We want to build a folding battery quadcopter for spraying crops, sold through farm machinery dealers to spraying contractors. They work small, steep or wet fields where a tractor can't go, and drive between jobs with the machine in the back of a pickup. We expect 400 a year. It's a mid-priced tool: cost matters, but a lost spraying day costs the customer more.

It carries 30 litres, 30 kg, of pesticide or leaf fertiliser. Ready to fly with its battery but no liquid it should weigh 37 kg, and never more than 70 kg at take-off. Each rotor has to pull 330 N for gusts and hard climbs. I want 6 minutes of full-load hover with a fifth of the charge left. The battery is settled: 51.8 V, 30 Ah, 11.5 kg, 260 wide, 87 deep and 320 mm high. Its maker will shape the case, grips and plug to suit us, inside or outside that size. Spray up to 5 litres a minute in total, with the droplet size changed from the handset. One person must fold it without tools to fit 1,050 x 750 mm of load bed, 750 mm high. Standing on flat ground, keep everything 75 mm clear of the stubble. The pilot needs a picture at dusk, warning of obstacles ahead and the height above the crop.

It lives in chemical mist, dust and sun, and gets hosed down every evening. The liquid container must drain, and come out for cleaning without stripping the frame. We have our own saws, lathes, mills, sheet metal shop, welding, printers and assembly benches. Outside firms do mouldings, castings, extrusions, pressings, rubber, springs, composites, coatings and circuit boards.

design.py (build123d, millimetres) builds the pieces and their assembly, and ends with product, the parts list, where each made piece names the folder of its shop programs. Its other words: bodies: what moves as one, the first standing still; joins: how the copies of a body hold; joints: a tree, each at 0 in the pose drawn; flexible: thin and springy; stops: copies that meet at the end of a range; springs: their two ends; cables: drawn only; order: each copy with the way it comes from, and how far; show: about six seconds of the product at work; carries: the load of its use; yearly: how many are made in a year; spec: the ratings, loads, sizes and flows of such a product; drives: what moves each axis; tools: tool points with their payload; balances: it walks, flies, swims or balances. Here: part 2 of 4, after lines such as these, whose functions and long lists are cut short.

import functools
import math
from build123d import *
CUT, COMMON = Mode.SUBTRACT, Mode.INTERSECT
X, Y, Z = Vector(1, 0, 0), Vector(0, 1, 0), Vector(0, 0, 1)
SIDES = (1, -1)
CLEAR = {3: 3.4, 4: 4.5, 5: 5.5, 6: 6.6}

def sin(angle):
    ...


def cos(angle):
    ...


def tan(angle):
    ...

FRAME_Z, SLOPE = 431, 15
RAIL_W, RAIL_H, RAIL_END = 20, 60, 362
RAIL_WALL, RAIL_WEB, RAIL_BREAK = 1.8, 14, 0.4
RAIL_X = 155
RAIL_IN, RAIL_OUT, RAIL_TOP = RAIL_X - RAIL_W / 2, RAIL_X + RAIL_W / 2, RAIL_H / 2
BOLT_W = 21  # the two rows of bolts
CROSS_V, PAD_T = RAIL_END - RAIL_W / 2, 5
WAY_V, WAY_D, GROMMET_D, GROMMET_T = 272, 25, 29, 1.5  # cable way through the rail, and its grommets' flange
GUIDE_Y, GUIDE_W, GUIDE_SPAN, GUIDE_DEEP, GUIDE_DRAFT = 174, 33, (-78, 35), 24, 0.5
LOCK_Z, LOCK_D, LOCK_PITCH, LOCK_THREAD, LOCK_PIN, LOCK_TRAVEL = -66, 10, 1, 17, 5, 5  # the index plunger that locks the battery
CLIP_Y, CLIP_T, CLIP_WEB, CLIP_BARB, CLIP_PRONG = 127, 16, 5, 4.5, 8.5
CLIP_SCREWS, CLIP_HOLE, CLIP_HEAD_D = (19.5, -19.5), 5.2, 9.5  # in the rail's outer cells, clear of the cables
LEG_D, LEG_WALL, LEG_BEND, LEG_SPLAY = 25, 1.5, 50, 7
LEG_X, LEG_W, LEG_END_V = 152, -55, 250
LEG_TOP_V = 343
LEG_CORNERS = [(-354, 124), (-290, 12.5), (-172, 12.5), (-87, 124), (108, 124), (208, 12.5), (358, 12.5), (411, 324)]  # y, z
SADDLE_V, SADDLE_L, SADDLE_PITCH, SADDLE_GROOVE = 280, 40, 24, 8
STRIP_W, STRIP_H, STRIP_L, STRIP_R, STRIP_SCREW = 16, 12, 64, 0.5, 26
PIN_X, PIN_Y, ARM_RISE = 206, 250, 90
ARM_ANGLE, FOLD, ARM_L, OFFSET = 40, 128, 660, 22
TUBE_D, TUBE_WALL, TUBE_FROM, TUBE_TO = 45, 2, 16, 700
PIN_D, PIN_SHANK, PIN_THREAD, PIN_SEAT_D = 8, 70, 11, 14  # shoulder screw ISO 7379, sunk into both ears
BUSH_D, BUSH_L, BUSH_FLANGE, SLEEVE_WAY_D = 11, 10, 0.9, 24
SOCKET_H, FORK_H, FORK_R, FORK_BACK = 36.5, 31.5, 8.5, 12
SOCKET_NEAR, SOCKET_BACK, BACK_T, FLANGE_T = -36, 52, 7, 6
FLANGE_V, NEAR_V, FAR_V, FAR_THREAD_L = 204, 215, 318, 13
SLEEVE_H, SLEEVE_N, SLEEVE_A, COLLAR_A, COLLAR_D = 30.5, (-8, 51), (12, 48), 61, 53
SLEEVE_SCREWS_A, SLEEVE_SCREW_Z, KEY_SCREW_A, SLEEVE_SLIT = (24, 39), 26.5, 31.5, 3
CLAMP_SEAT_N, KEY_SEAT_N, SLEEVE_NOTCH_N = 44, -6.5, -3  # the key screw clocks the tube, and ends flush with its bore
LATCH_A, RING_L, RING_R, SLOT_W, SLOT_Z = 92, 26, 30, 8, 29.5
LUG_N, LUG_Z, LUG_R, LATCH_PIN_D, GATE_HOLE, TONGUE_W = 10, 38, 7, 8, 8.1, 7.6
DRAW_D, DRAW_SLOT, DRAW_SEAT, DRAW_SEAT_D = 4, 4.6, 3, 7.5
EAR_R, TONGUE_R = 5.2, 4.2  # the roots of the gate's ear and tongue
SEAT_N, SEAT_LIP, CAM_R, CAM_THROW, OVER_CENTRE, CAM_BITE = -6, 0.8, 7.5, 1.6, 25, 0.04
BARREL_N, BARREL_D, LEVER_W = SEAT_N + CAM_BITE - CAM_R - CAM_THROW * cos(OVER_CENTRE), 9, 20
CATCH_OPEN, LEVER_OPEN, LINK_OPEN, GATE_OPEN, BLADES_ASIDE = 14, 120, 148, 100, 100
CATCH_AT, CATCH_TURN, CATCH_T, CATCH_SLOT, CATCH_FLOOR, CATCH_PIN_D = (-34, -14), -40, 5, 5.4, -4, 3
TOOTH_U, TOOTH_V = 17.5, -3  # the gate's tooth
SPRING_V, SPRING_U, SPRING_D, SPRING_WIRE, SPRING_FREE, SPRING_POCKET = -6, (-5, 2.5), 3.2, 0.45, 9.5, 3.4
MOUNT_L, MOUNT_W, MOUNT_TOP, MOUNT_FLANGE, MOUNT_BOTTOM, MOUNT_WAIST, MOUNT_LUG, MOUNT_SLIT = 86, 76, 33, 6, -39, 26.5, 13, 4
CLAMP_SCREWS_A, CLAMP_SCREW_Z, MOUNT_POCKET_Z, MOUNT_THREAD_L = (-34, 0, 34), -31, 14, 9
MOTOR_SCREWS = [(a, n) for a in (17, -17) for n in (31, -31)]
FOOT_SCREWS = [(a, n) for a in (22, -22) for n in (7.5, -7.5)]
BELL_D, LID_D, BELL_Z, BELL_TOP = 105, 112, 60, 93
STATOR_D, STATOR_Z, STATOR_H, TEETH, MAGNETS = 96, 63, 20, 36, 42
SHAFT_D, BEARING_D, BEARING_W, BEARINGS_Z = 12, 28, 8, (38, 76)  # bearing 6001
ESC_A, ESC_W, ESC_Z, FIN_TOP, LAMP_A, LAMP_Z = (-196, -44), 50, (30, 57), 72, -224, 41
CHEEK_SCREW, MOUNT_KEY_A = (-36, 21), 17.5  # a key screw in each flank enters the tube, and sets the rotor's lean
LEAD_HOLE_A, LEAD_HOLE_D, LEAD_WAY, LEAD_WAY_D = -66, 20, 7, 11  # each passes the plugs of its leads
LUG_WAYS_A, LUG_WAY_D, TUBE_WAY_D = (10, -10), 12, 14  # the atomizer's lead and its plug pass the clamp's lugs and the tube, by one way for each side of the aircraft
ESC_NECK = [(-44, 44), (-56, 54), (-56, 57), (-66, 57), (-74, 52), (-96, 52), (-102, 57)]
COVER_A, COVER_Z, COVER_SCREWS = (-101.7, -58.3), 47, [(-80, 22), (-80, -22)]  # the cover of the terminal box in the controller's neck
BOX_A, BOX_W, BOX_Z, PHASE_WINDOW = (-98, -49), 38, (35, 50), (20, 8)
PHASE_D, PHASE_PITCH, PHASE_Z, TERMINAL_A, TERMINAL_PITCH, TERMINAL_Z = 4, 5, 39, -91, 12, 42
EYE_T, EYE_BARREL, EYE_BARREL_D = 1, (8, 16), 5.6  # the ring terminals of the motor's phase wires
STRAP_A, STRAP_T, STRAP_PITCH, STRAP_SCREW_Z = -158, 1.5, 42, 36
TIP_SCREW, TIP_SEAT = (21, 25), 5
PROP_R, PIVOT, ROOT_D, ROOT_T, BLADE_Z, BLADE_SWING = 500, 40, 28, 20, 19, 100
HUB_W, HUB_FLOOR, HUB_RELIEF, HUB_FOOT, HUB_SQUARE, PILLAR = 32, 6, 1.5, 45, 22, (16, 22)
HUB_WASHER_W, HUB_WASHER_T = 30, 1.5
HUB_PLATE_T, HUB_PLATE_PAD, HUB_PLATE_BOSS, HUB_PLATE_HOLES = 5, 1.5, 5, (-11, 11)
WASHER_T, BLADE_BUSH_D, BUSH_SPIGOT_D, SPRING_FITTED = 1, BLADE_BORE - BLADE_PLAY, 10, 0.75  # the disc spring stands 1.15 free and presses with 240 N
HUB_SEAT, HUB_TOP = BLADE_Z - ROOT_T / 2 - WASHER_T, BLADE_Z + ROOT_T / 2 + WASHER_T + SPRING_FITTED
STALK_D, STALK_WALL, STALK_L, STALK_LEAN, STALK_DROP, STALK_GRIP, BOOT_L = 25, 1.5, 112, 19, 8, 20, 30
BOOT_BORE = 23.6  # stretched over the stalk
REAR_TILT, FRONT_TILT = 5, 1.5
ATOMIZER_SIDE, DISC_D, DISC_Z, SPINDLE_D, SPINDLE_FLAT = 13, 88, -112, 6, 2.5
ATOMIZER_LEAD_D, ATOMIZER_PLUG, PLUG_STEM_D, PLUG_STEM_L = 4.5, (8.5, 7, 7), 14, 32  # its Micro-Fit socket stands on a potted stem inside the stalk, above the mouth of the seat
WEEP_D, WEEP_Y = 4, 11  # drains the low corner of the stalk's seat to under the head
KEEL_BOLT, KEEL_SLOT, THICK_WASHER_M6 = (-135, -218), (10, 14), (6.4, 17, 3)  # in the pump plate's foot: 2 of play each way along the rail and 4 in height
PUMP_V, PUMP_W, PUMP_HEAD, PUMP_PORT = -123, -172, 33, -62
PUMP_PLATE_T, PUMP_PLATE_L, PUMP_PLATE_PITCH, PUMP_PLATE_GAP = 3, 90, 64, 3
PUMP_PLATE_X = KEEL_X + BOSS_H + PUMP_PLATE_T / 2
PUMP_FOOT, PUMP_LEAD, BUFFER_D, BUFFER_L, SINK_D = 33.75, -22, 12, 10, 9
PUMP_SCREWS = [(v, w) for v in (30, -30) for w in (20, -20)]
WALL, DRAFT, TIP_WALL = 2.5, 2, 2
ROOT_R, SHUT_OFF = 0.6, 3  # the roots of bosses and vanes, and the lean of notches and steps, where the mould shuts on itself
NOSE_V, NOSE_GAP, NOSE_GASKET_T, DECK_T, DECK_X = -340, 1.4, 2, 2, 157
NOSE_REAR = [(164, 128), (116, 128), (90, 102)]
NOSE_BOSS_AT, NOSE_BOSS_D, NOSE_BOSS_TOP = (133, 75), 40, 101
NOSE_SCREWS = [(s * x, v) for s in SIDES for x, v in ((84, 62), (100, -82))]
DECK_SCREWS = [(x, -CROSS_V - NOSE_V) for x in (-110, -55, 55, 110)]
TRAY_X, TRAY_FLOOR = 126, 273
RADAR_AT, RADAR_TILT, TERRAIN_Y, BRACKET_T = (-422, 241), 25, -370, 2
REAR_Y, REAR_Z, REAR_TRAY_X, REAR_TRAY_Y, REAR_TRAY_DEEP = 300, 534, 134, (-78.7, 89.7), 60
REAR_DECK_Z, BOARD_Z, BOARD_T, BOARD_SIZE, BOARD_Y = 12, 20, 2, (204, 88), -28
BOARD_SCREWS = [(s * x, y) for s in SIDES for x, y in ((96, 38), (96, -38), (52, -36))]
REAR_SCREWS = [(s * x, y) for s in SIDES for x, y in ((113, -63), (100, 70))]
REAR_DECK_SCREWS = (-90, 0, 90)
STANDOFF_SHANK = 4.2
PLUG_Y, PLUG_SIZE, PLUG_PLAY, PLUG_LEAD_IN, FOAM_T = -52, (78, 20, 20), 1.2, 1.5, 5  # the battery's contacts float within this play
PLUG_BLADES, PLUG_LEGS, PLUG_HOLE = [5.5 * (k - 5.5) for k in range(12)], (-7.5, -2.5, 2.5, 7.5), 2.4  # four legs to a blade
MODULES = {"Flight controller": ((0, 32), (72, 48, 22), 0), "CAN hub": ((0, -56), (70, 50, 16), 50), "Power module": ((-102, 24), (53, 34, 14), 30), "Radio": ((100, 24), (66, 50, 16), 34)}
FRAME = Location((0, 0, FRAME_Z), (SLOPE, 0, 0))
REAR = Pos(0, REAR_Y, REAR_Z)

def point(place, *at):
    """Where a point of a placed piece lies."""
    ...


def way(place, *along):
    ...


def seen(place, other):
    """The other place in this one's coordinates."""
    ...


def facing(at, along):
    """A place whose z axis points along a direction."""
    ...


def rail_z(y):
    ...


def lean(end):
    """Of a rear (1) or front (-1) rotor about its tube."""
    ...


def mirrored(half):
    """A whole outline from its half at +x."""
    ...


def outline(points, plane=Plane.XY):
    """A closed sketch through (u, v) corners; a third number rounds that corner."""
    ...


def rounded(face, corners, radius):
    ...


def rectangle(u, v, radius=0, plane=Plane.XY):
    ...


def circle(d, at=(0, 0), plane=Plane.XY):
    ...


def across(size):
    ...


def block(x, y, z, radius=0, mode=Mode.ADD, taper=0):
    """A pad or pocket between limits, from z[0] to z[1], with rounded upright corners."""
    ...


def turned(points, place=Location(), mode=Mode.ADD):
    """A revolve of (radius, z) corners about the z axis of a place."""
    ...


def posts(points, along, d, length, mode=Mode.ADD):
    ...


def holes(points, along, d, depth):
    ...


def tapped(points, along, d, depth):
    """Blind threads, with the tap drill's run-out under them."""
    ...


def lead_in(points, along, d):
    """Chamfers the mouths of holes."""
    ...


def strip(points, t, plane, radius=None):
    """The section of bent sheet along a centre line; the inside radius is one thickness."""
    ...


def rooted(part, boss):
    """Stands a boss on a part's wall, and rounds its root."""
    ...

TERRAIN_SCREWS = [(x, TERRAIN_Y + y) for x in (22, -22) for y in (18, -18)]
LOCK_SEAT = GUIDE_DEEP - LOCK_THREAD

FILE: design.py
def battery_guide_moulding():
    """A hollow tongue that runs in the battery's groove and carries it; x is up, z points away from the rail."""
    with BuildPart() as guide:
        block(GUIDE_SPAN, across(GUIDE_W), (0, GUIDE_DEEP), 5, taper=GUIDE_DRAFT)
        block((GUIDE_SPAN[0] + WALL, GUIDE_SPAN[1] - WALL), across(GUIDE_W - 2 * WALL), (0, GUIDE_DEEP - WALL), 2.5, CUT, taper=1)
        fillet(guide.edges(Select.LAST).group_by(Axis.Z)[-1], WALL / 2)
        for s in SIDES:
            x = s * BOLT_W / cos(SLOPE)
            rooted(guide, Solid.make_cone(7, 7.4, GUIDE_DEEP - 1, Plane((x, 0, 0))))
            turned([(0, 0), (2.3, 0), (2.3, WALL), (4.7, WALL, ROOT_R), (5.1, GUIDE_DEEP), (0, GUIDE_DEEP)], Pos(x, 0), CUT)
        rooted(guide, Solid.make_cone(7.3, 7.5, LOCK_THREAD - 1, Plane((LOCK_Z, 0, LOCK_SEAT))))
        turned([(0, LOCK_SEAT), (4.3, LOCK_SEAT), (4.1, GUIDE_DEEP), (0, GUIDE_DEEP)], Pos(LOCK_Z, 0), CUT)
    return guide.part


def make_battery_guide():
    with BuildPart() as guide:
        add(battery_guide_moulding())
        holes([(LOCK_Z, 0, LOCK_SEAT)], Z, LOCK_D, LOCK_THREAD)
    return guide.part


CLIP_SEAT = (PIN_X + OFFSET / -sin(ARM_ANGLE - FOLD) + (PIN_Y - CLIP_Y) * tan(ARM_ANGLE - FOLD + 90) - RAIL_OUT, FRAME_Z + ARM_RISE - rail_z(CLIP_Y))
CLIP_FOOT = 5


def make_arm_clip():
    """A ribbed fork of 74 Shore D that takes the folded tube past a barb on each prong; x out from the rail, y up."""
    (x, y), r, mouth, prong = CLIP_SEAT, TUBE_D / 2 + 0.25, TUBE_D / 2 - CLIP_BARB, TUBE_D / 2 + CLIP_PRONG
    jaw = [(x + 33, r + 4), (x + 14.5, mouth - 0.5, 3), (x + 8.5, r, 3), (x - r, r, r - 0.3)]
    fork = [*[(a, y + b, *c) for a, b, *c in jaw], *[(a, y - b, *c) for a, b, *c in reversed(jaw)]]
    rim = [(0, -RAIL_TOP), (0, RAIL_TOP), (30, y + 2, 10), (46, y + prong, 8), (x + 33, y + prong), *fork, (x + 33, y - prong), (48, y - prong, 10), (CLIP_FOOT, 8, 3), (CLIP_FOOT, -RAIL_TOP)]
    with BuildPart() as clip:
        extrude(outline(rim), CLIP_T / 2)
        draft([f for f in clip.faces() if abs(f.normal_at().Z) < 0.1], Plane.XY, 0.6)
        mirror(about=Plane.XY)
        pocket = [(7, 14, 2), (7, 30, 2), (33, y - 1, 8), (48, y + r + 2.5, 2), (55, y + r + 2.5, 1), (41, y + 12, 15), (41, y - 12, 15), (55, y - r - 2.5, 1), (47, y - r - 2.5, 6)]
        for s in SIDES:
            extrude(outline(pocket, Plane.XY.offset(s * CLIP_T / 2)), -s * (CLIP_T - CLIP_WEB) / 2, taper=1, mode=CUT)
            extrude([circle(5.5, (x + 15, y + t * (r + 2.5)), Plane.XY.offset(s * CLIP_T / 2)) for t in SIDES], -s * (CLIP_T - CLIP_WEB) / 2, taper=1, mode=CUT)
        holes([(0, y, 0) for y in CLIP_SCREWS], X, CLIP_HOLE, CLIP_FOOT + 1)
        holes([(CLIP_FOOT, CLIP_SCREWS[0], 0)], X, CLIP_HEAD_D, CLIP_SEAT[0])
    return clip.part


def leg_corners():
    """The corners of a landing loop's centre line in its own plane, which hangs from the line of its two ends."""
    lower = [seen(FRAME, Pos(0, *p)).position for p in LEG_CORNERS]
    return [(-LEG_END_V, 0), (-LEG_TOP_V, 0), *[(p.Y, (p.Z - LEG_W) / cos(LEG_SPLAY)) for p in lower], (LEG_TOP_V, 0), (LEG_END_V, 0)]


def leg_holes(side):
    up = Vector(side * sin(LEG_SPLAY), 0, cos(LEG_SPLAY))
    return [Vector(0, e * SADDLE_V + v, 0) + up * LEG_D / 2 for e in SIDES for v in across(SADDLE_PITCH)], -up


def make_landing_loop(side=1):
    with BuildPart() as loop:
        with BuildLine(Plane.YZ) as path:
            FilletPolyline(leg_corners(), radius=LEG_BEND)
        with BuildSketch(Plane.XZ.offset(LEG_END_V)):
            Circle(LEG_D / 2)
            Circle(LEG_D / 2 - LEG_WALL, mode=CUT)
        sweep(path=path.line)
        holes(*leg_holes(side), CLEAR[6], LEG_D)
    return loop.part


def saddle_section():
    """z = 0 is the tube's axis."""
    body = rectangle(across(LEG_D), (LEG_D / 2 - SADDLE_GROOVE, -RAIL_TOP - LEG_W))
    return rounded(body, [(-20, 30), (20, 30)], 2) - circle(LEG_D)


def make_leg_saddle():
    with BuildPart() as saddle:
        extrude(Plane.XZ * saddle_section(), SADDLE_L / 2, both=True)
        holes([(0, v, 0) for v in across(SADDLE_PITCH)], Z, CLEAR[6], LEG_D)
    return saddle.part


STRIP_THREADS = [*[((LEG_X - RAIL_X, v), 6) for v in across(SADDLE_PITCH)], *[((0, s * STRIP_SCREW), 4) for s in SIDES]]


def make_nut_strip():
    """Slides into the rail's lower cell, where one small screw keeps it, and takes the landing loop's bolts."""
    with BuildPart() as bar:
        extrude(rectangle(across(STRIP_W), (0, STRIP_H), STRIP_R, Plane.XZ), STRIP_L / 2, both=True)
        for at, d in STRIP_THREADS:
            holes([(*at, 0)], Z, d, STRIP_H)
    return bar.part


def pump_plate_line():
    top = -RAIL_TOP - PUMP_PLATE_T / 2
    return [(RAIL_OUT - 1, top), (PUMP_PLATE_X, top), (PUMP_PLATE_X, KEEL_BOLT[1] - KEEL_SLOT[1])]


PUMP_SINKS = [(PUMP_PLATE_X - PUMP_PLATE_T / 2, v, PUMP_W + w) for v, w in PUMP_SCREWS]


def pump_plate_blank():
    """Hangs under the rail. Its foot springs to the width of the tank's keel, with about 5 N a mm, and is bolted to it through a slot."""
    with BuildPart() as plate:
        extrude(strip(pump_plate_line(), PUMP_PLATE_T, Plane.XZ), PUMP_PLATE_L / 2, both=True)
        extrude(rectangle(across(40), (-130, -60), 10, Plane.YZ.offset(PUMP_PLATE_X)), 5, both=True, mode=CUT)
        holes([(RAIL_X, v, -RAIL_TOP) for v in across(PUMP_PLATE_PITCH)], -Z, 5.2, PUMP_PLATE_T)
        for s in SIDES:  # one for each side of the aircraft
            slot = Plane.YZ.offset(PUMP_PLATE_X) * Pos(s * (KEEL_BOLT[0] - PUMP_V), KEEL_BOLT[1]) * rectangle(*map(across, KEEL_SLOT), 4)
            extrude(slot, PUMP_PLATE_T, both=True, mode=CUT)
    return plate.part


def make_pump_plate():
    """The pump's screws are sunk, so that no head faces the tank."""
    with BuildPart() as plate:
        add(pump_plate_blank())
        holes(PUMP_SINKS, X, CLEAR[4], PUMP_PLATE_T)
        add([Solid.make_cone(SINK_D / 2, 0, SINK_D / 2, Plane(p, z_dir=X)) for p in PUMP_SINKS], mode=CUT)
    return plate.part


def module_screws(name):
    (x, v), _, pitch = MODULES[name]
    return [(x + s * pitch / 2, v) for s in SIDES] if pitch else []


def make_avionics_deck():
    """Lies on the tray and both rails, and shuts the nose from below."""
    with BuildPart() as deck:
        extrude(outline(mirrored([(60, -88, 4), (86, -96, 4), (116, -96, 6), (DECK_X, -58, 8), (DECK_X, NOSE_REAR[0][1], 1), *NOSE_REAR[1:]])), DECK_T)
        for x, v in (((-62, 62), (68, 88)), ((-121, -44), (-68, -32)), ((44, 121), (-68, -32))):  # cable ways
            block(x, v, (0, DECK_T), 8, CUT)
        holes([(*at, 0) for at in NOSE_SCREWS], Z, 5.2, DECK_T)
        holes([(*at, 0) for at in DECK_SCREWS] + [(s * NOSE_BOSS_AT[0], NOSE_BOSS_AT[1], 0) for s in SIDES], Z, CLEAR[4], DECK_T)
        holes([(*at, 0) for name in MODULES for at in module_screws(name)], Z, CLEAR[3], DECK_T)
    return deck.part


def power_deck_line():
    """Level under the board, then down the cross member's face."""
    z = REAR_DECK_Z + DECK_T / 2
    y = (CROSS_V - RAIL_W / 2 - DECK_T / 2 - (REAR_Z + z - FRAME_Z) * sin(SLOPE)) / cos(SLOPE) - REAR_Y
    return [(-75, z), (y, z), (y + 44 * sin(SLOPE), z - 44 * cos(SLOPE))]


def make_power_deck():
    """Carries the distribution board and takes the push of the battery's plug."""
    member = seen(REAR, FRAME * Pos(0, CROSS_V - RAIL_W / 2, 0))
    with BuildPart() as deck:
        extrude(strip(power_deck_line(), DECK_T, Plane.YZ), 123, both=True)
        for s in SIDES:
            block((s * 105, s * 124), (-52, 0), (0, 20), mode=CUT)  # cable way
        block(across(150), (-38, 2), (0, 20), 10, CUT)
        holes([(*at, REAR_DECK_Z) for at in REAR_SCREWS if at[1] < 0], Z, 5.2, DECK_T)
        holes([(x, BOARD_Y + y, REAR_DECK_Z) for x, y in BOARD_SCREWS], Z, STANDOFF_SHANK, DECK_T)
        holes([point(member, x, 0, 0) for x in REAR_DECK_SCREWS], way(member, 0, -1, 0), CLEAR[4], DECK_T)
    return deck.part

def make_distribution_board():
    with BuildPart() as board:
        block(across(BOARD_SIZE[0]), across(BOARD_SIZE[1]), (0, BOARD_T), 3)
        holes([(*at, 0) for at in BOARD_SCREWS], Z, 3.2, BOARD_T)
        holes([(x, PLUG_Y - BOARD_Y + y, 0) for x in PLUG_BLADES for y in PLUG_LEGS], Z, PLUG_HOLE, BOARD_T)
    return board.part


def make_socket_gasket():
    """Foam round the battery socket, squeezed between the board and the cover."""
    with BuildPart() as gasket:
        block(across(PLUG_SIZE[0] + 14), across(PLUG_SIZE[1] + 14), (0, FOAM_T), 4)
        block(across(PLUG_SIZE[0]), across(PLUG_SIZE[1]), (0, FOAM_T), 2, CUT)
    return gasket.part


RADAR = Pos(0, *RADAR_AT) * Rot(90 - RADAR_TILT, 0, 0)  # the middle of the radar's back; z is where it looks


def radar_bracket_line():
    z, foot = TRAY_FLOOR - BRACKET_T / 2, point(RADAR, 0, -22, -BRACKET_T / 2)
    return [(y - TERRAIN_Y, z - TRAY_FLOOR) for y, z in ((TERRAIN_Y + 28, z), (foot.Y + (z - foot.Z) * tan(RADAR_TILT), z), (foot.Y, foot.Z))]


def make_radar_bracket():
    with BuildPart() as bracket:
        extrude(strip(radar_bracket_line(), BRACKET_T, Plane.YZ), 29, both=True)
        holes([(x, y - TERRAIN_Y, 0) for x, y in TERRAIN_SCREWS], -Z, CLEAR[4], BRACKET_T)
        holes([(0, 0, 0)], -Z, 10, BRACKET_T)
        back = seen(Pos(0, TERRAIN_Y, TRAY_FLOOR), RADAR)
        holes([point(back, s * 20, -10, 0) for s in SIDES], way(back, 0, 0, -1), CLEAR[3], BRACKET_T)
    return bracket.part


# ---------------------------------------------------------------- hinges and latches

def on_arm(a, n, *radius):
    """A corner of the socket's plan, from the arm's own axes."""
    return a * cos(ARM_ANGLE) - n * sin(ARM_ANGLE), a * sin(ARM_ANGLE) + n * cos(ARM_ANGLE), *radius


def on_flange(v, w, *radius):
    """(y, z) on the rear left socket of a point of the rail."""
    return v * cos(SLOPE) - w * sin(SLOPE) - PIN_Y, v * sin(SLOPE) + w * cos(SLOPE) - ARM_RISE, *radius


@functools.cache
def left_socket():
    """A flange on the rail, a fork for the sleeve, and a half ring in which the tube lies. The origin is on the hinge pin."""
    base, near, far, back = RAIL_OUT - PIN_X, SOCKET_NEAR, 70, SOCKET_BACK + BACK_T
    ring_in, ring_out, shoulder = LATCH_A - RING_L / 2, LATCH_A + RING_L / 2, OFFSET + LUG_N + LUG_R
    x_at = lambda n, y: (y * cos(ARM_ANGLE) - n) / sin(ARM_ANGLE)
    plan = [(base, near), (x_at(-10, near), near, 4), on_arm(40, -10, 10), on_arm(56, 6, 10), on_arm(56, shoulder, 6), on_arm(ring_in, shoulder, 6), on_arm(ring_in, 30),
            on_arm(LATCH_A - SLOT_W / 2, 30), on_arm(LATCH_A - SLOT_W / 2, back), (x_at(back, far), far, 10), (base, far)]
    top_edge = (PIN_Y + near + RAIL_TOP * sin(SLOPE)) / cos(SLOPE)
    bottom_edge = (ARM_RISE - SOCKET_H + RAIL_TOP * cos(SLOPE)) / sin(SLOPE)
    flange = [on_flange(FLANGE_V, -RAIL_TOP, 5), on_flange(FLANGE_V, RAIL_TOP, 5), on_flange(top_edge, RAIL_TOP, 5.5), (near, 20), (far, 20), (far, -SOCKET_H), on_flange(bottom_edge, -RAIL_TOP)]
    lug = [(1, LUG_Z + LUG_R, 7.9), (LUG_N + LUG_R, LUG_Z + LUG_R, 7.9), (LUG_N + LUG_R, 34, 6), (back - OFFSET, 14, 12)]
    arm = Rot(0, 0, ARM_ANGLE)
    latch = arm * Pos(0, OFFSET)
    along = way(arm, 1, 0, 0)
    with BuildPart() as socket:
        extrude(outline(plan), SOCKET_H, both=True)
        extrude(outline(flange, Plane.YZ.offset(base)), FLANGE_T)
        extrude(latch * outline([*lug, *[(n, -z, r) for n, z, r in reversed(lug)]], Plane.YZ.offset(ring_in)), RING_L)
        extrude(arm * rectangle((3, ring_in), across(2 * FORK_H), FORK_R, Plane.XZ.offset(-SOCKET_BACK)), 70, mode=CUT)
        extrude(arm * rectangle((-28, 60), across(2 * FORK_H), FORK_R, Plane.XZ.offset(-FORK_BACK)), 30, mode=CUT)
        extrude(rectangle((-24, 30), (-27, 24), FORK_R, Plane.YZ.offset(base)), -base, mode=CUT)  # cable window
        holes([(base, *on_flange(WAY_V, 0))], X, GROMMET_D + 1, GROMMET_T + 0.5)  # room for the grommet
        holes([point(latch, ring_in, 0, 0)], along, TUBE_D, RING_L)
        for s in SIDES:
            extrude(latch * rectangle((LATCH_A - SLOT_W / 2, LATCH_A + SLOT_W / 2), (0, 40), 0, Plane.XY.offset(s * SLOT_Z)), s * 20, mode=CUT)
            holes([point(latch, ring_out, LUG_N, s * LUG_Z)], -along, LATCH_PIN_D, RING_L + 4)
            holes([(0, 0, s * SOCKET_H)], -s * Z, PIN_SEAT_D, SOCKET_H - PIN_SHANK / 2)
            holes([(base, *on_flange(NEAR_V, s * BOLT_W))], X, CLEAR[6], FLANGE_T)
            tapped([(base, *on_flange(FAR_V, s * BOLT_W))], X, 6, FAR_THREAD_L)
        holes([(0, 0, SOCKET_H)], -Z, PIN_D, 2 * SOCKET_H)
        lead_in([(0, 0, PIN_SHANK / 2)], -Z, PIN_D)
    return socket.part


def make_socket(side=1):
    with BuildPart() as socket:
        add(left_socket() if side > 0 else left_socket().mirror(Plane.YZ))
    return socket.part


def make_sleeve():
    """Grips the tube's root and carries the hinge's bushes."""
    (rear, front), (near, far) = SLEEVE_A, SLEEVE_N
    with BuildPart() as sleeve:
        extrude(outline([(near, near, 7.9), (front, near), (front, far), (rear, far, 3), (rear, -near, 6.5), (near, -near, 7.9)]), SLEEVE_H, both=True)
        posts([(front, OFFSET, 0)], X, COLLAR_D, COLLAR_A - front)
        holes([(TUBE_FROM, OFFSET, 0)], X, TUBE_D, COLLAR_A)
        holes([(0, OFFSET, 0)], X, SLEEVE_WAY_D, TUBE_FROM)  # cable way
        block((0, COLLAR_A), (OFFSET - SLEEVE_SLIT / 2, OFFSET + SLEEVE_SLIT / 2), (0, SLEEVE_H), mode=CUT)  # the slit runs through the back wall into the cable way
        holes([(0, 0, SLEEVE_H)], -Z, BUSH_D, 2 * SLEEVE_H)
        lead_in([(COLLAR_A, OFFSET, 0)], -X, TUBE_D)
        for s in SIDES:
            lead_in([(0, 0, s * SLEEVE_H)], -s * Z, BUSH_D)
        for a in SLEEVE_SCREWS_A:
            for s in SIDES:
                extrude(rectangle((a - 4.5, a + 4.5), (s * 22, s * 40), 3.2, Plane.XZ.offset(-far)), far - CLAMP_SEAT_N, mode=CUT)
                extrude(rectangle((a - 4.5, a + 4.5), (s * 8, s * 24), 3.2, Plane.XZ.offset(-near)), near - SLEEVE_NOTCH_N, mode=CUT)
            holes([(a, far, SLEEVE_SCREW_Z)], -Y, CLEAR[4], far - OFFSET)
            tapped([(a, OFFSET, SLEEVE_SCREW_Z)], -Y, 4, 15)
        holes([(KEY_SCREW_A, near, 0)], Y, 10.5, KEY_SEAT_N - near)
        holes([(KEY_SCREW_A, near, 0)], Y, 5, OFFSET - near)
    return sleeve.part


def hinge_bush_profile():
    r, bore = BUSH_D / 2 + 0.02, PIN_D / 2
    return [(bore, BUSH_FLANGE), (7.5, BUSH_FLANGE), (7.5, 0), (r, 0), (r, 0.5 - BUSH_L), (r - 0.5, -BUSH_L), (bore, -BUSH_L)]


def make_hinge_bush():
    with BuildPart() as bush:
        turned(hinge_bush_profile())
    return bush.part


def polar(radius, angle, about=(0, 0)):
    return about[0] + radius * cos(angle), about[1] + radius * sin(angle)


CATCH = Pos(*CATCH_AT) * Rot(0, 0, CATCH_TURN)


def on_catch(u, v, *radius):
    return *tuple(point(CATCH, u, v, 0))[:2], *radius


def make_gate():
    """Closes the ring round the tube. x is n, y is up, z runs along the tube."""
    pivot, top = (LUG_N, -LUG_Z), LUG_Z + LUG_R - 2
    heel = polar((LUG_Z - SLOT_Z) / sin(54), 54 - GATE_OPEN, pivot)  # meets the slot's floor when the gate is open
    band = circle(2 * RING_R) & rectangle((-40, -1), across(80))
    band = rounded((band + outline([(0, 20), (0, top, 1.5), (SEAT_N - SEAT_LIP, top, 0.8), (SEAT_N, LUG_Z + 2.5, 9), (SEAT_N, 20)])).faces()[0], [(SEAT_N, 29)], EAR_R)
    tongue = outline([(-18, -20), (-1, -25), (-1, -LUG_Z + LUG_R, TONGUE_R), (LUG_N + LUG_R, -LUG_Z + LUG_R, 6.9), heel, (0, -LUG_Z - LUG_R, 10),
                      on_catch(TOOTH_U, 2.6, 2.1), on_catch(TOOTH_U, TOOTH_V, 0.3), on_catch(TOOTH_U - 3, TOOTH_V, 1.5), on_catch(9, 3.4, 2.1), on_catch(7, 5.5)])  # with the tooth for the catch
    with BuildPart() as gate:
        extrude(band, RING_L / 2, both=True)
        extrude(tongue, TONGUE_W / 2, both=True)
        holes([(0, 0, -RING_L)], Z, TUBE_D, 2 * RING_L)
        lip = polar(TUBE_D / 2, 107)
        extrude(outline([(0, 0), lip, polar(10, 17, lip)]), RING_L, both=True, mode=CUT)  # lead-in, so that the gate swings clear
        holes([(*pivot, -RING_L)], Z, GATE_HOLE, 2 * RING_L)
        block((-10, 1), (LUG_Z - DRAW_D / 2, 50), across(DRAW_SLOT), mode=CUT)  # the draw bolt lies in this slot
    return gate.part


LEVER_SLOT = Pos(BARREL_N, LUG_Z) * Rot(0, 0, LEVER_OPEN)  # its floor meets the draw bolt when the lever is open


def make_lever():
    """A cam about the barrel nut, which passes its dead centre just before the handle meets the gate."""
    barrel = (BARREL_N, LUG_Z)
    handle = outline([(-16, 44), (-33, 29, 25), (-39, 8, 30), (-37, -8, 12), (-54, -25, 1.2), (-50, -30, 1.2), (-39.5, -19.5, 6), (-31, -19.5, 3), (-26, -10), (-17, 22), (-17, 34)])
    side = (handle + circle(2 * CAM_R, polar(CAM_THROW, OVER_CENTRE, barrel)) - circle(2 * RING_R + 0.06)).faces()[0]
    with BuildPart() as lever:
        extrude(rounded(side, [(-17, 31.5)], 2.2), LEVER_W / 2, both=True)
        holes([(*barrel, -LEVER_W)], Z, BARREL_D, 2 * LEVER_W)
        extrude(LEVER_SLOT * rectangle((-12, 20), (-20, DRAW_D / 2)), DRAW_SLOT / 2, both=True, mode=CUT)
        extrude(CATCH * rectangle((CATCH_FLOOR, 10), (-30, 16)), CATCH_SLOT / 2, both=True, mode=CUT)
        holes([(*CATCH_AT, -LEVER_W)], Z, CATCH_PIN_D, 2 * LEVER_W)
        holes([point(CATCH, SPRING_U[0], SPRING_V, 0)], way(CATCH, 1, 0, 0), SPRING_POCKET, 5)
    return lever.part


def catch_blank():
    """Hooks behind the gate's tooth as the lever shuts; a finger draws its tail toward the lever's. Each of its heels meets the floor of the lever's slot."""
    heel, face = -9, TOOTH_U + 0.3
    back = [(CATCH_FLOOR, 4.5, 0.4), (CATCH_FLOOR, 3.5), (CATCH_FLOOR + 0.5, 0), ((CATCH_FLOOR - heel * sin(CATCH_OPEN)) / cos(CATCH_OPEN), heel)]
    tail = [(11, -22.5, 1.2), (13.5, -20, 1.2), (4, -9.2, 2.1)]
    hook = [(24, -9.2, 4), (24, -4, 2), (face + 2, 0, 1), (face, 0, 0.3), (face, -5.2, 2.1), (9, -5.2, 6), (2.5, 4.5, 2)]
    with BuildPart() as catch:
        extrude(outline([*back, *tail, *hook]), CATCH_T / 2, both=True)
        holes([(0, 0, -CATCH_T)], Z, CATCH_PIN_D + 0.1, 2 * CATCH_T)
    return catch.part


def make_catch():
    with BuildPart() as catch:
        add(catch_blank())
        holes([(SPRING_U[1], SPRING_V, 0)], -X, SPRING_POCKET, 8)
    return catch.part


def make_catch_spring():
    return make_ring(SPRING_D - 2 * SPRING_WIRE, SPRING_D, SPRING_U[1] - SPRING_U[0])


def pin_profile(d, length, play):
    r, half = (d - play) / 2, length / 2
    return [(0, half), (r - 0.5, half), (r, half - 0.5), (r, 0.5 - half), (r - 0.5, -half), (0, -half)]


BARREL_NUT, LINK_PIN = pin_profile(BARREL_D, LEVER_W, 0.05), pin_profile(LATCH_PIN_D, RING_L, 0.08)


def make_barrel_nut():
    with BuildPart() as nut:
        turned(BARREL_NUT)
        holes([(BARREL_D, 0, 0)], -X, DRAW_D, 2 * BARREL_D)
    return nut.part


def make_link_pin():
    """Turns in the socket's upper lug; the draw bolt passes through it and keeps it in."""
    with BuildPart() as pin:
        turned(LINK_PIN)
        holes([(DRAW_SEAT, 0, 0)], X, DRAW_SEAT_D, LATCH_PIN_D)
        holes([(DRAW_SEAT, 0, 0)], -X, DRAW_D + 0.2, LATCH_PIN_D)
    return pin.part


# ---------------------------------------------------------------- drive units

def mount_section():
    """A flange for the motor on a V, a ring round the tube, and the clamp's lugs."""
    return outline(mirrored([(MOUNT_W / 2, MOUNT_TOP, 1), (MOUNT_W / 2, MOUNT_TOP - MOUNT_FLANGE), (MOUNT_WAIST, -11, 22), (MOUNT_LUG, -25, 4), (MOUNT_LUG, MOUNT_BOTTOM, 1.5)]))


def make_motor_mount():
    half, under = MOUNT_L / 2, MOUNT_TOP - MOUNT_FLANGE
    with BuildPart() as mount:
        extrude(Plane.YZ * mount_section(), half, both=True)
        holes([(-half, 0, 0)], X, TUBE_D, MOUNT_L)
        lead_in([(-half, 0, 0)], X, TUBE_D)
        block(across(52), across(34), (MOUNT_POCKET_Z, MOUNT_TOP), 8.5, CUT)
        block(across(MOUNT_L), across(MOUNT_SLIT), (MOUNT_BOTTOM, 0), mode=CUT)
        holes([(a, 0, MOUNT_BOTTOM) for a in LUG_WAYS_A], Z, LUG_WAY_D, -MOUNT_BOTTOM)  # cable ways
        for s in SIDES:
            for span in ((6, 29), (-6, -60)):  # channels for the motor's screws; the inner ones also take the controller's cheeks
                block(span, (s * MOUNT_WAIST, s * 60), (-20, under), 8.5, CUT)
            tapped([(half, s * TIP_SCREW[0], TIP_SCREW[1])], -X, 3, MOUNT_THREAD_L)
            tapped([(CHEEK_SCREW[0], s * MOUNT_WAIST, CHEEK_SCREW[1])], -s * Y, 4, MOUNT_THREAD_L)
            holes([(MOUNT_KEY_A, 0, 0)], s * Y, 4, MOUNT_W)
        holes([(*at, MOUNT_TOP) for at in MOTOR_SCREWS], -Z, CLEAR[4], MOUNT_FLANGE)
        tapped([(*at, MOUNT_BOTTOM) for at in FOOT_SCREWS], Z, 4, MOUNT_THREAD_L)
        holes([(a, MOUNT_LUG, CLAMP_SCREW_Z) for a in CLAMP_SCREWS_A], -Y, CLEAR[5], MOUNT_LUG)
        holes([(a, 0, CLAMP_SCREW_Z) for a in CLAMP_SCREWS_A], -Y, 5, MOUNT_LUG)
    return mount.part


STRAP_TOP, STRAP_R = STRAP_SCREW_Z + 5.5, (TUBE_D + STRAP_T) / 2
STRAP_LINE = [(-STRAP_R, STRAP_TOP), (-STRAP_R, -STRAP_R), (STRAP_R, -STRAP_R), (STRAP_R, STRAP_TOP)]


def make_strap():
    """Goes round the tube and holds the controller's inner end."""
    r, top = TUBE_D / 2, STRAP_TOP
    u = (circle(2 * (r + STRAP_T)) & rectangle(across(60), (-30, 0))) + rectangle(across(2 * (r + STRAP_T)), (0, top)) - circle(2 * r) - rectangle(across(2 * r), (0, top))
    with BuildPart() as strap:
        extrude(Plane.YZ * u, 30, both=True)
        extrude(outline(mirrored([(20, -30), (20, 3), (27, 28), (27, top, 3)]), Plane.XZ), 30, both=True, mode=COMMON)
        extrude(outline([(0, 4, 3), (20, 28, 2), (-20, 28, 2)], Plane.XZ), 30, both=True, mode=CUT)
        holes([(a, -30, STRAP_SCREW_Z) for a in across(STRAP_PITCH)], Y, CLEAR[3], 60)
    return strap.part


HUB_SCREWS = [(x, y) for x in across(HUB_SQUARE) for y in across(HUB_SQUARE)]


def hub_plan():
    return rectangle(across(2 * PIVOT + HUB_W), across(HUB_W), HUB_W / 2 - 0.1)


def make_hub():
    """A yoke on the bell: two pillars carry the plate, and an ear beyond each takes a blade."""
    with BuildPart() as hub:
        extrude(hub_plan(), HUB_TOP)
        block(across(2 * PILLAR[0]), across(40), (HUB_FLOOR, HUB_TOP), mode=CUT)
        for s in SIDES:
            block((s * PILLAR[1], s * 60), across(40), (HUB_SEAT, HUB_TOP), mode=CUT)
            block((s * HUB_FOOT, s * 60), across(40), (0, HUB_RELIEF), mode=CUT)
        holes([(0, 0, 0)], Z, SHAFT_D, HUB_FLOOR)
        lead_in([(0, 0, 0)], Z, SHAFT_D)
        holes([(*at, 0) for at in HUB_SCREWS], Z, CLEAR[4], HUB_FLOOR)
        holes([(s * PIVOT, 0, 0) for s in SIDES], Z, 6, HUB_SEAT)
    return hub.part


def make_hub_washer():
    """The bright plate under the hub's four screws."""
    with BuildPart() as washer:
        block(across(HUB_WASHER_W), across(HUB_WASHER_W), (0, HUB_WASHER_T), 4)
        holes([(0, 0, 0)], Z, SHAFT_D, HUB_WASHER_T)
        holes([(*at, 0) for at in HUB_SCREWS], Z, CLEAR[4], HUB_WASHER_T)
    return washer.part


def make_hub_plate():
    with BuildPart() as plate:
        extrude(hub_plan(), HUB_PLATE_T)
        for s in SIDES:
            extrude(outline([(-22, s * 22), (-12, s * 9, 10), (12, s * 9, 10), (22, s * 22)]), HUB_PLATE_T, mode=CUT)
        for d, high in ((22, HUB_PLATE_PAD), (12, HUB_PLATE_BOSS)):
            posts([(s * PIVOT, 0, HUB_PLATE_T) for s in SIDES], Z, d, high)
        holes([(s * PIVOT, 0, 0) for s in SIDES], Z, 6.2, HUB_PLATE_T + HUB_PLATE_BOSS)
        holes([(x, 0, 0) for x in HUB_PLATE_HOLES], Z, CLEAR[6], HUB_PLATE_T)
    return plate.part


def blade_bush_profile():
    """As high as the pillars, so that the bolt is tightened on it and not on the blade. Its spigot centres the disc spring."""
    r, spigot, length = BLADE_BUSH_D / 2, BUSH_SPIGOT_D / 2, HUB_TOP - HUB_SEAT
    shoulder = length - SPRING_FITTED - 0.2
    return [(3.1, length), (spigot - 0.2, length), (spigot, length - 0.2), (spigot, shoulder), (r - 0.3, shoulder), (r, shoulder - 0.3), (r, 0.4), (r - 0.4, 0), (3.1, 0)]


def make_blade_bush():
    with BuildPart() as bush:
        turned(blade_bush_profile())
    return bush.part


# ---------------------------------------------------------------- atomizer stalks

FOOT_T, FOOT_HALF = 5, 15.5
STALK = Pos(0, 0, -STALK_DROP) * Rot(STALK_LEAN + REAR_TILT - 180, 0, 0)  # on the foot: z runs down the tube
STALK_BOLTS = (STALK_GRIP / 2, STALK_L - 15)


def make_stalk_foot():
    """Screwed under the motor mount; its bore leans toward +y."""
    corner = lambda s, q: tuple(point(STALK, 0, q, s))[1:]
    with BuildPart() as foot:
        extrude(outline([(-MOUNT_LUG, 0), (MOUNT_LUG, 0), corner(-1, -FOOT_HALF), (*corner(STALK_GRIP, -FOOT_HALF), 1.5), (*corner(STALK_GRIP, FOOT_HALF), 1.5), corner(2.8, FOOT_HALF)], Plane.YZ), 28, both=True)
        for s in SIDES:
            block((s * FOOT_HALF, s * 30), across(60), (-40, -FOOT_T), mode=CUT)
        holes([STALK.position], way(STALK, 0, 0, 1), STALK_D + 0.1, STALK_GRIP)
        lead_in([point(STALK, 0, 0, STALK_GRIP)], way(STALK, 0, 0, -1), STALK_D + 0.1)
        holes([(LEAD_WAY, 0, 0)], -Z, LEAD_WAY_D, 12)  # cable way
        holes([(*at, 0) for at in FOOT_SCREWS], -Z, CLEAR[4], FOOT_T)
        holes([point(STALK, -FOOT_HALF, 0, STALK_BOLTS[0])], X, CLEAR[4], 2 * FOOT_HALF)
    return foot.part


def make_stalk():
    with BuildPart() as stalk:
        extrude(circle(STALK_D) - circle(STALK_D - 2 * STALK_WALL), STALK_L)
        holes([(-STALK_D, 0, s) for s in STALK_BOLTS], X, CLEAR[4], 2 * STALK_D)
    return stalk.part


def make_boot():
    """A ribbed sleeve that seals the stalk's joint."""
    r = STALK_D / 2
    ribs = [p for k in range(6) for p in ((r + 1.6, 5 * k + 0.2), (r + 2.7, 5 * k + 1.5), (r + 2.7, 5 * k + 3), (r + 1.6, 5 * k + 4.3))]
    with BuildPart() as boot:
        turned([(BOOT_BORE / 2, 0), (r + 1.6, 0), *ribs, (r + 1.6, BOOT_L), (BOOT_BORE / 2, BOOT_L)])
    return boot.part


DISC_HUB, DISC_FACE = 9.5, -1.2


def make_disc():
    """z = 0 is its top. Liquid drops into the well and leaves by the channels between the vanes."""
    rim, r = DISC_D / 2, WALL / 2
    with BuildPart() as disc:
        turned([(0, 0), (5.3, 0), (5.5, -7, r), (14, -7, r), (19, DISC_FACE), (rim, DISC_FACE), (rim - 0.2, -9), (rim - 2.2, -9), (rim - 2.5, -3.6, r), (20, -3.6, r), (15, -DISC_HUB), (6, -DISC_HUB, r), (5.8, -12), (0, -12)])
        with Locations((0, 0, DISC_FACE)):
            with PolarLocations((rim + 19) / 2, 30):
                Box(rim - 21, 1.4, -DISC_FACE, align=(Align.CENTER, Align.CENTER, Align.MIN))
        fillet(disc.edges(Select.LAST).group_by(Axis.Z)[0].filter_by(GeomType.LINE), ROOT_R)
        extrude(Plane.XY.offset(-DISC_HUB) * (circle(SPINDLE_D + 0.04) & rectangle((-4, SPINDLE_FLAT + 0.02), across(8))), DISC_HUB, taper=-0.6, mode=CUT)
        holes([(0, 0, 0)], -Z, CLEAR[3], 12)
    return disc.part


# ---------------------------------------------------------------- bought parts

HEADS = {"ISO4762": {3: (5.5, 3), 4: (7, 4), 5: (8.5, 5), 6: (10, 6)}, "ISO7380": {3: (5.7, 1.65), 4: (7.6, 2.2), 5: (9.5, 2.75), 6: (10.5, 3.3)}, "ISO10642": {4: (8.96, 2.48)},
         "TAPPING": {4.2: (8, 3.4), 4.8: (9.1, 3.9)}}
NUTS = {4: (7, 5), 6: (10, 7)}


def hexagon(flats, z0, z1, mode=Mode.ADD):
    extrude(outline([polar(flats / 2 / cos(30), 60 * k) for k in range(6)], Plane.XY.offset(z0)), z1 - z0, mode=mode)


def make_screw(standard, d, length):
    (head, high), r = HEADS[standard][d], d / 2
    crown = [(head / 2, high * 0.9), (head * 0.45, high)] if standard == "ISO4762" else [(head / 2, high * 0.2), (head * 0.42, high * 0.6), (head * 0.27, high)]
    tip = [(0.5, -length), (r, 0.8 * d - length)] if standard == "TAPPING" else [(0.8 * r, -length), (r, 0.1 * d - length)]
    top, rim = (0, [(r, -high), (head / 2, 0)]) if standard == "ISO10642" else (high, [(r, 0), (head / 2, 0), *crown])
    with BuildPart() as screw:
        turned([(0, -length), *tip, *rim, (0, top)])
        hexagon(d * (0.8 if standard == "ISO4762" else 0.6), top - high * 0.6, top, CUT)
    return screw.part


def make_lock_nut(d):
    flats, high = NUTS[d]
    with BuildPart() as nut:
        hexagon(flats, 0, high * 0.7)
        posts([(0, 0, 0)], Z, flats * 0.9, high)
        holes([(0, 0, 0)], Z, d, high)
    return nut.part


def make_ring(bore, outside, high):
    """A washer, a seal, or one ring of a bearing."""
    with BuildPart() as ring:
        extrude(circle(outside) - circle(bore), high)
    return ring.part


def make_board_standoff():
    with BuildPart() as standoff:
        posts([(0, 0, 0)], Z, STANDOFF_SHANK, BOARD_Z - REAR_DECK_Z)
        holes([(0, 0, 0)], Z, 3, BOARD_Z - REAR_DECK_Z)
    return standoff.part


def make_arm_tube(end=-1):
    """Upright with its motor. The root's key holes, one for each side of the aircraft, stand askew by the rotor's lean."""
    with BuildPart() as tube:
        extrude(circle(TUBE_D, plane=Plane.YZ.offset(TUBE_FROM)) - circle(TUBE_D - 2 * TUBE_WALL, plane=Plane.YZ.offset(TUBE_FROM)), TUBE_TO - TUBE_FROM)
        for s in SIDES:
            holes([(KEY_SCREW_A, 0, 0)], (0, s * cos(lean(end)), sin(lean(end))), 5.1, TUBE_D)
            holes([(ARM_L + MOUNT_KEY_A, 0, 0)], s * Y, 4.1, TUBE_D)
        holes([(ARM_L + LEAD_HOLE_A, 0, 0)], Z, LEAD_HOLE_D, TUBE_D)  # the controller's leads
        if end > 0:
            holes([(ARM_L + a, 0, 0) for a in LUG_WAYS_A], -Z, TUBE_WAY_D, TUBE_D)  # the atomizer's lead
    return tube.part


LEAD_TOP = TUBE_D / 2 + 1.2


def make_tube_grommet():
    """Lines the hole for the controller's leads, and follows the tube's wall."""
    wall = lambda low, high: Solid.extrude(circle(2 * high, plane=Plane.YZ.offset(-20)), X * 40) - Solid.extrude(circle(2 * low, plane=Plane.YZ.offset(-20)), X * 40)
    inside = TUBE_D / 2 - TUBE_WALL
    with BuildPart() as grommet:
        for d, low, high in ((LEAD_HOLE_D + 4, TUBE_D / 2, LEAD_TOP), (LEAD_HOLE_D + 0.2, inside, TUBE_D / 2), (LEAD_HOLE_D + 1, inside - 1, inside)):
            add(Solid.make_cylinder(d / 2, TUBE_D) & wall(low, high))
        holes([(0, 0, 0)], Z, LEAD_HOLE_D - 4, TUBE_D)
    return grommet.part


def make_sleeve_grommet():
    """z = 0 lies on the floor of the tube's seat; the leads slide over its round lips as the arm folds."""
    r, wall = SLEEVE_WAY_D / 2, SLEEVE_A[0] - TUBE_FROM
    with BuildPart() as grommet:
        turned([(r - 2, 2, 1.5), (r + 2.5, 2), (r + 2.5, 0), (r + 0.1, 0), (r + 0.1, wall), (r + 0.5, wall), (r + 0.1, wall - 2), (r - 2, wall - 2, 1.8)])
    return grommet.part


def make_shoulder_screw(shank):
    r, end = PIN_D / 2 - 0.02, -shank
    with BuildPart() as pin:
        turned([(0, 5.5), (6, 5.5), (6.5, 5), (6.5, 0), (r, 0), (r, end + 0.2), (r - 0.2, end), (3, end), (3, end - PIN_THREAD + 0.6), (2.4, end - PIN_THREAD), (0, end - PIN_THREAD)])
        hexagon(4, 2.2, 5.5, CUT)
    return pin.part


def make_grooved_pin(d, length):
    """The ridges of its grooved half, drawn as a taper, bite into the socket's outer ear or the lever's outer cheek."""
    r, half, tip = d / 2, length / 2, d / 10
    with BuildPart() as pin:
        turned([(0, -half), (r - tip, -half), (r - 0.03, tip - half), (r - 0.03, 0), (r + 0.04, half - tip), (r - tip, half), (0, half)])
    return pin.part


def make_blade_spring():
    """A disc spring at its fitted height."""
    bore, rim, t = 5.1, 10, 0.5
    with BuildPart() as spring:
        turned([(rim, 0), (rim, t), (bore, SPRING_FITTED), (bore, SPRING_FITTED - t)])
    return spring.part


def make_rail_grommet(hole, bore, flange, thick):
    """z = 0 lies on the rail; its lip snaps in behind the wall."""
    r, wall = hole / 2, -RAIL_WALL
    with BuildPart() as grommet:
        turned([(bore / 2, thick), (flange / 2, thick), (flange / 2, 0), (r + 0.1, 0), (r + 0.1, wall), (r + 0.5, wall), (r - 0.4, wall - 1), (bore / 2, wall - 1)])
    return grommet.part


def stator_teeth():
    return [Rot(0, 0, 360 * k / TEETH) * outline([(29, -1.6), (45.5, -1.6), (45.5, -3.3), (STATOR_D / 2 - 0.1, -3.3), (STATOR_D / 2 - 0.1, 3.3), (45.5, 3.3), (45.5, 1.6), (29, 1.6)], Plane.XY.offset(STATOR_Z))
            for k in range(TEETH)]


def make_stator():
    """A dished base, a tower for the two bearings, and the laminations."""
    seat, (low, high), top = BEARING_D / 2 - 0.01, BEARINGS_Z, STATOR_Z + STATOR_H
    with BuildPart() as stator:
        turned([(seat, MOUNT_TOP), (41, MOUNT_TOP), (42.5, 45), (BELL_D / 2 - 0.5, 54, 3), (BELL_D / 2 - 0.5, BELL_Z - 1.5), (49.5, BELL_Z - 1.5), (49.5, 55), (39, 45), (17, 45), (17, 68), (26, 68), (26, STATOR_Z),
                (30, STATOR_Z), (30, top), (26, top), (26, 74), (17, 74), (17, high + BEARING_W), (seat, high + BEARING_W), (seat, high), (12, high), (12, low + BEARING_W), (seat, low + BEARING_W)])
        extrude(stator_teeth(), STATOR_H)
        holes([(*at, MOUNT_TOP) for at in MOTOR_SCREWS], Z, 4, 10)
        extrude(rectangle(across(18), (36, 42), 2.5, Plane.YZ.offset(-43)), 20, mode=CUT)  # the phase wires' way in
        block((-39, -23), across(18), (38, 46), 2.5, CUT)
        add([Solid.make_cylinder(2, 14, Plane((*polar(40, angle), 50), z_dir=(*polar(1, angle), 0))) for angle in range(10, 360, 20)], mode=CUT)  # vents
    return stator.part

def make_winding():
    with BuildPart() as winding:
        turned([(31, STATOR_Z - 3), (45, STATOR_Z - 3), (45, STATOR_Z + STATOR_H + 3), (31, STATOR_Z + STATOR_H + 3)])
        extrude(stator_teeth(), STATOR_H, mode=CUT)
    return winding.part


def make_bell():
    """The outer rotor: shaft with its end washer, vented lid, steel can and magnets."""
    r, shaft, foot, shoulder = BELL_D / 2, SHAFT_D / 2, BEARINGS_Z[0], BEARINGS_Z[1] + BEARING_W
    with BuildPart() as bell:
        turned([(0, foot - 3), (4.7, foot - 3), (4.7, foot - 1.2), (7.5, foot - 1.2), (7.5, foot), (shaft, foot), (shaft, shoulder), (8.3, shoulder), (8.3, 85), (21, 85), (23, 87.5), (r - 2, 87.5), (r - 2, BELL_Z), (r, BELL_Z), (r, 89), (46, 89), (46, 91),
                (LID_D / 2, 91), (LID_D / 2, 92), (46, BELL_TOP), (shaft - 0.02, BELL_TOP), (shaft - 0.02, BELL_TOP + 4), (0, BELL_TOP + 4)])
        with Locations((0, 0, 90)):
            with PolarLocations(49, 18):
                Box(7, 2, 2)
        with Locations((0, 0, STATOR_Z + STATOR_H / 2)):
            with PolarLocations(r - 2.8, MAGNETS):
                Box(2.2, 6, STATOR_H)
        posts([(*polar(48, 60 * k), BELL_TOP - 1) for k in range(6)], Z, 4, 1.8)
        for s in SIDES:  # screws in the can
            posts([(0, s * (r - 0.5), BELL_Z + 12)], s * Y, 5, 1.3)
        holes([(*at, BELL_TOP) for at in HUB_SCREWS], -Z, 4, 8)
    return bell.part


def make_controller():
    """A potted case with cooling fins, a saddle on the tube, a terminal box in its neck toward the motor, and two cheeks on the mount."""
    (inner, outer), (low, high), half = ESC_A, ESC_Z, ESC_W / 2
    fin = mirrored([(half, high), (half - 4, FIN_TOP)])
    with BuildPart() as case:
        extrude(outline([(LAMP_A, low), (outer, low), *ESC_NECK, (inner, high), (inner, LAMP_Z), (LAMP_A, LAMP_Z)], Plane.XZ), half, both=True)
        for a in (*range(-104, -146, -5), *range(-175, -196, -5)):
            extrude(outline(fin, Plane.YZ.offset(a)), 2)
        extrude(outline(fin, Plane.YZ.offset(-170)), 22)
        posts([(LEAD_HOLE_A, 0, LEAD_TOP)], Z, 24, 8)
        extrude(Plane.YZ.offset(STRAP_A) * (rectangle(across(32), (14, low)) - circle(TUBE_D)), 20, both=True)
        for s in SIDES:
            block((STRAP_A - 28, STRAP_A + 28), (s * TUBE_D / 2, s * 30), (low, STRAP_SCREW_Z + 6), mode=CUT)
            extrude(outline([(-29, 15, 3), (-29, 26.5, 3), (-45, 26.5), (-45, 38), (-66, 38), (-66, low), (-46, 15)], Plane.XZ.offset(-s * MOUNT_WAIST)), -s * 2.5)
            block((-66, -45), (s * 20, s * MOUNT_WAIST), (low, 38))
            holes([(CHEEK_SCREW[0], s * MOUNT_WAIST, CHEEK_SCREW[1])], s * Y, CLEAR[4], 3)
            holes([(STRAP_A + a, s * TUBE_D / 2, STRAP_SCREW_Z) for a in across(STRAP_PITCH)], -s * Y, 3, 8)
            posts([(a, s * half, STRAP_SCREW_Z) for a in (-95, -212)], s * Y, 6, 1.5)
            posts([(a, s * half, 43) for a in (-70, -80)], s * Y, 3.5, 0.8)
        block((COVER_A[0] - 0.3, COVER_A[1] + 0.3), across(ESC_W), (COVER_Z, high), mode=CUT)
        block(BOX_A, across(BOX_W), (BOX_Z[0], COVER_Z - 2), 2, CUT)
        block((BOX_A[0], COVER_A[1]), across(BOX_W), (BOX_Z[0], COVER_Z), 2, CUT)
        extrude(phase_window(), outer - BOX_A[1], mode=CUT)
        holes([(*at, COVER_Z) for at in COVER_SCREWS], -Z, 3, 8)
    return case.part


TERMINALS = [(TERMINAL_A, k * TERMINAL_PITCH, TERMINAL_Z) for k in (-1, 0, 1)]


def phase_window():
    wide, high = PHASE_WINDOW
    return rectangle(across(wide), (PHASE_Z - high / 2, PHASE_Z + high / 2), 2.5, Plane.YZ.offset(BOX_A[1]))


def make_phase_seal():
    """Slit to each hole, so that it takes the wires after their terminals have passed the window."""
    with BuildPart() as seal:
        extrude(phase_window(), ESC_A[1] - BOX_A[1])
        holes([(BOX_A[1], k * PHASE_PITCH, PHASE_Z) for k in (-1, 0, 1)], X, PHASE_D, ESC_A[1] - BOX_A[1])
    return seal.part


def make_terminal_block():
    """An insulator for three terminals, with a barrier on either side of each."""
    span = BOX_A[0], TERMINAL_A + EYE_BARREL[1] + 1
    with BuildPart() as insulator:
        block(span, across(BOX_W), (BOX_Z[0], BOX_Z[1] - 2), 2)
        for _, n, z in TERMINALS:
            block((span[0] + 1.5, span[1]), (n - 5.2, n + 5.2), (z, BOX_Z[1]), mode=CUT)
        holes(TERMINALS, -Z, 4, 6)
    return insulator.part


def make_ring_terminal():
    """z = 0 lies on its terminal; the wire is crimped in from +x."""
    (start, end), r = EYE_BARREL, EYE_BARREL_D / 2
    with BuildPart() as eye:
        extrude(outline([(-4.2, -4.2, 4), (4, -4.2), (start + 1, -2), (start + 1, 2), (4, 4.2), (-4.2, 4.2, 4)]), EYE_T)
        posts([(start, 0, r + 0.2)], X, EYE_BARREL_D, end - start)
        holes([(start + 2, 0, r + 0.2)], X, PHASE_D, end - start)
        holes([(0, 0, 0)], Z, 4.3, EYE_T)
    return eye.part


def make_terminal_cover():
    """It lifts off clear of the motor's lid."""
    with BuildPart() as cover:
        extrude(outline([(ESC_A[1], ESC_Z[0]), *ESC_NECK, (ESC_NECK[-1][0], ESC_Z[0])], Plane.XZ), ESC_W / 2, both=True)
        block(COVER_A, across(ESC_W), (COVER_Z, ESC_Z[1]), mode=COMMON)
        block((BOX_A[0] - 0.2, COVER_A[1] - 3), across(BOX_W + 0.4), (COVER_Z, BOX_Z[1]), 2, CUT)
        holes([(*at, COVER_Z) for at in COVER_SCREWS], Z, CLEAR[3], ESC_Z[1] - COVER_Z)
    return cover.part


def make_lamp():
    with BuildPart() as lens:
        extrude(outline(mirrored([(ESC_W / 2, LAMP_Z), (ESC_W / 2, 60), (ESC_W / 2 - 5, FIN_TOP, 3)]), Plane.YZ.offset(LAMP_A)), ESC_A[0] - LAMP_A)
        extrude(outline([(LAMP_A, LAMP_Z), (LAMP_A, 61), (LAMP_A + 9, FIN_TOP), (ESC_A[0], FIN_TOP), (ESC_A[0], LAMP_Z)], Plane.XZ), ESC_W, both=True, mode=COMMON)
        block((LAMP_A + 3, ESC_A[0]), across(ESC_W - 8), (LAMP_Z, 60), mode=CUT)
        for n in (-8, 8):  # flutes
            block((LAMP_A, LAMP_A + 1.5), (n - 1.5, n + 1.5), (LAMP_Z + 3, FIN_TOP), mode=CUT)
    return lens.part


STALK_SEAT = Pos(0, -ATOMIZER_SIDE) * Rot(STALK_LEAN - 180, 0, 0) * Pos(0, 0, -STALK_L)  # the stalk, seen from the atomizer
PLUG_STEM_TOP = STALK_L - PLUG_STEM_L
INLET = facing((0, -24, -82), (0, -1, 1))
SEAL_Z = -80


def make_atomizer():
    """Driver head, motor can, and a bowl whose chamber opens over the disc's well."""
    down = way(STALK_SEAT, 0, 0, 1)
    with BuildPart() as case:
        turned([(0, 8), (31, 8, 8), (32, -22), (34, -22), (34, -28), (21.5, -28), (21.5, -70), (29, -70, 3), (29, -84, 6), (21, -106), (0, -106)])
        posts([point(STALK_SEAT, 0, 0, STALK_L - STALK_GRIP)], down, 2 * FOOT_HALF, STALK_GRIP + 4)
        posts([INLET.position], way(INLET, 0, 0, 1), 14, 22)
        posts([(-32, 0, -78)], X, 13, 64)
        posts([(*polar(23, angle), -72) for angle in range(45, 360, 90)], Z, 6, 46)  # the bowl's four tie screws
        with Locations((0, 0, -26.5)):
            with PolarLocations(32, 20):  # vents under the head
                Box(6, 4, 3, mode=CUT)
        holes([point(STALK_SEAT, 0, 0, STALK_L)], -down, STALK_D + 0.1, STALK_GRIP)
        posts([point(STALK_SEAT, 0, 0, STALK_L)], -down, PLUG_STEM_D, PLUG_STEM_L)
        holes([point(STALK_SEAT, -20, 0, STALK_BOLTS[1])], X, CLEAR[4], 40)
        extrude(STALK_SEAT * Pos(0, 0, PLUG_STEM_TOP) * rectangle(*map(across, ATOMIZER_PLUG[:2])), ATOMIZER_PLUG[2], mode=CUT)
        holes([point(STALK_SEAT, 0, WEEP_Y, STALK_L - 2)], -Z, WEEP_D, 30)
        turned([(0, -26), (3.05, -26), (3.05, -34), (18, -34), (18, -39), (11.5, -39), (11.5, -61), (18, -61), (18, -66), (3.05, -66), (3.05, SEAL_Z + 7), (8, SEAL_Z + 7), (8, SEAL_Z), (4, SEAL_Z), (4, -84),
                (14, -84), (13, -106), (0, -106)], mode=CUT)  # motor room, seal seat and chamber
        holes([point(INLET, 0, 0, -17)], way(INLET, 0, 0, 1), 5, 39)
        holes([point(INLET, 0, 0, 10)], way(INLET, 0, 0, 1), 8, 12)
    return case.part


def make_spindle():
    r, end = SPINDLE_D / 2, DISC_Z + 4 - DISC_HUB
    with BuildPart() as spindle:
        turned([(0, -26.5), (r, -26.5), (r, -34.1), (6, -34.1), (6, -39), (11, -39), (11, -61), (6, -61), (6, -65.9), (r, -65.9), (r, end), (0, end)])
        block((SPINDLE_FLAT, 5), across(8), (end, end + DISC_HUB + 0.5), mode=CUT)
        holes([(0, 0, end)], Z, 3, 8)
    return spindle.part


def make_check_valve():
    """In line in the 8 mm hose; it stops the drip when the pump stands."""
    with BuildPart() as valve:
        turned([(2.5, -8), (4, -8), (4, -20), (7, -20), (7, -11), (9.5, -8), (9.5, 8), (7, 11), (7, 20), (4, 20), (4, 8), (2.5, 8)])
    return valve.part


VALVE = Pos(0, -52, -22)


def make_inlet_hose():
    """From the check valve into the atomizer."""
    top, end = point(VALVE, 0, 0, -8), point(INLET, 0, 0, 10)
    with BuildPart() as hose:
        with BuildLine() as path:
            FilletPolyline(top, (0, top.Y, end.Z + end.Y - top.Y), end, radius=20)
        sweep(Plane(top) * (circle(8) - circle(5)), path.line)
    return hose.part


PORT_THREAD = 16.66  # G3/8
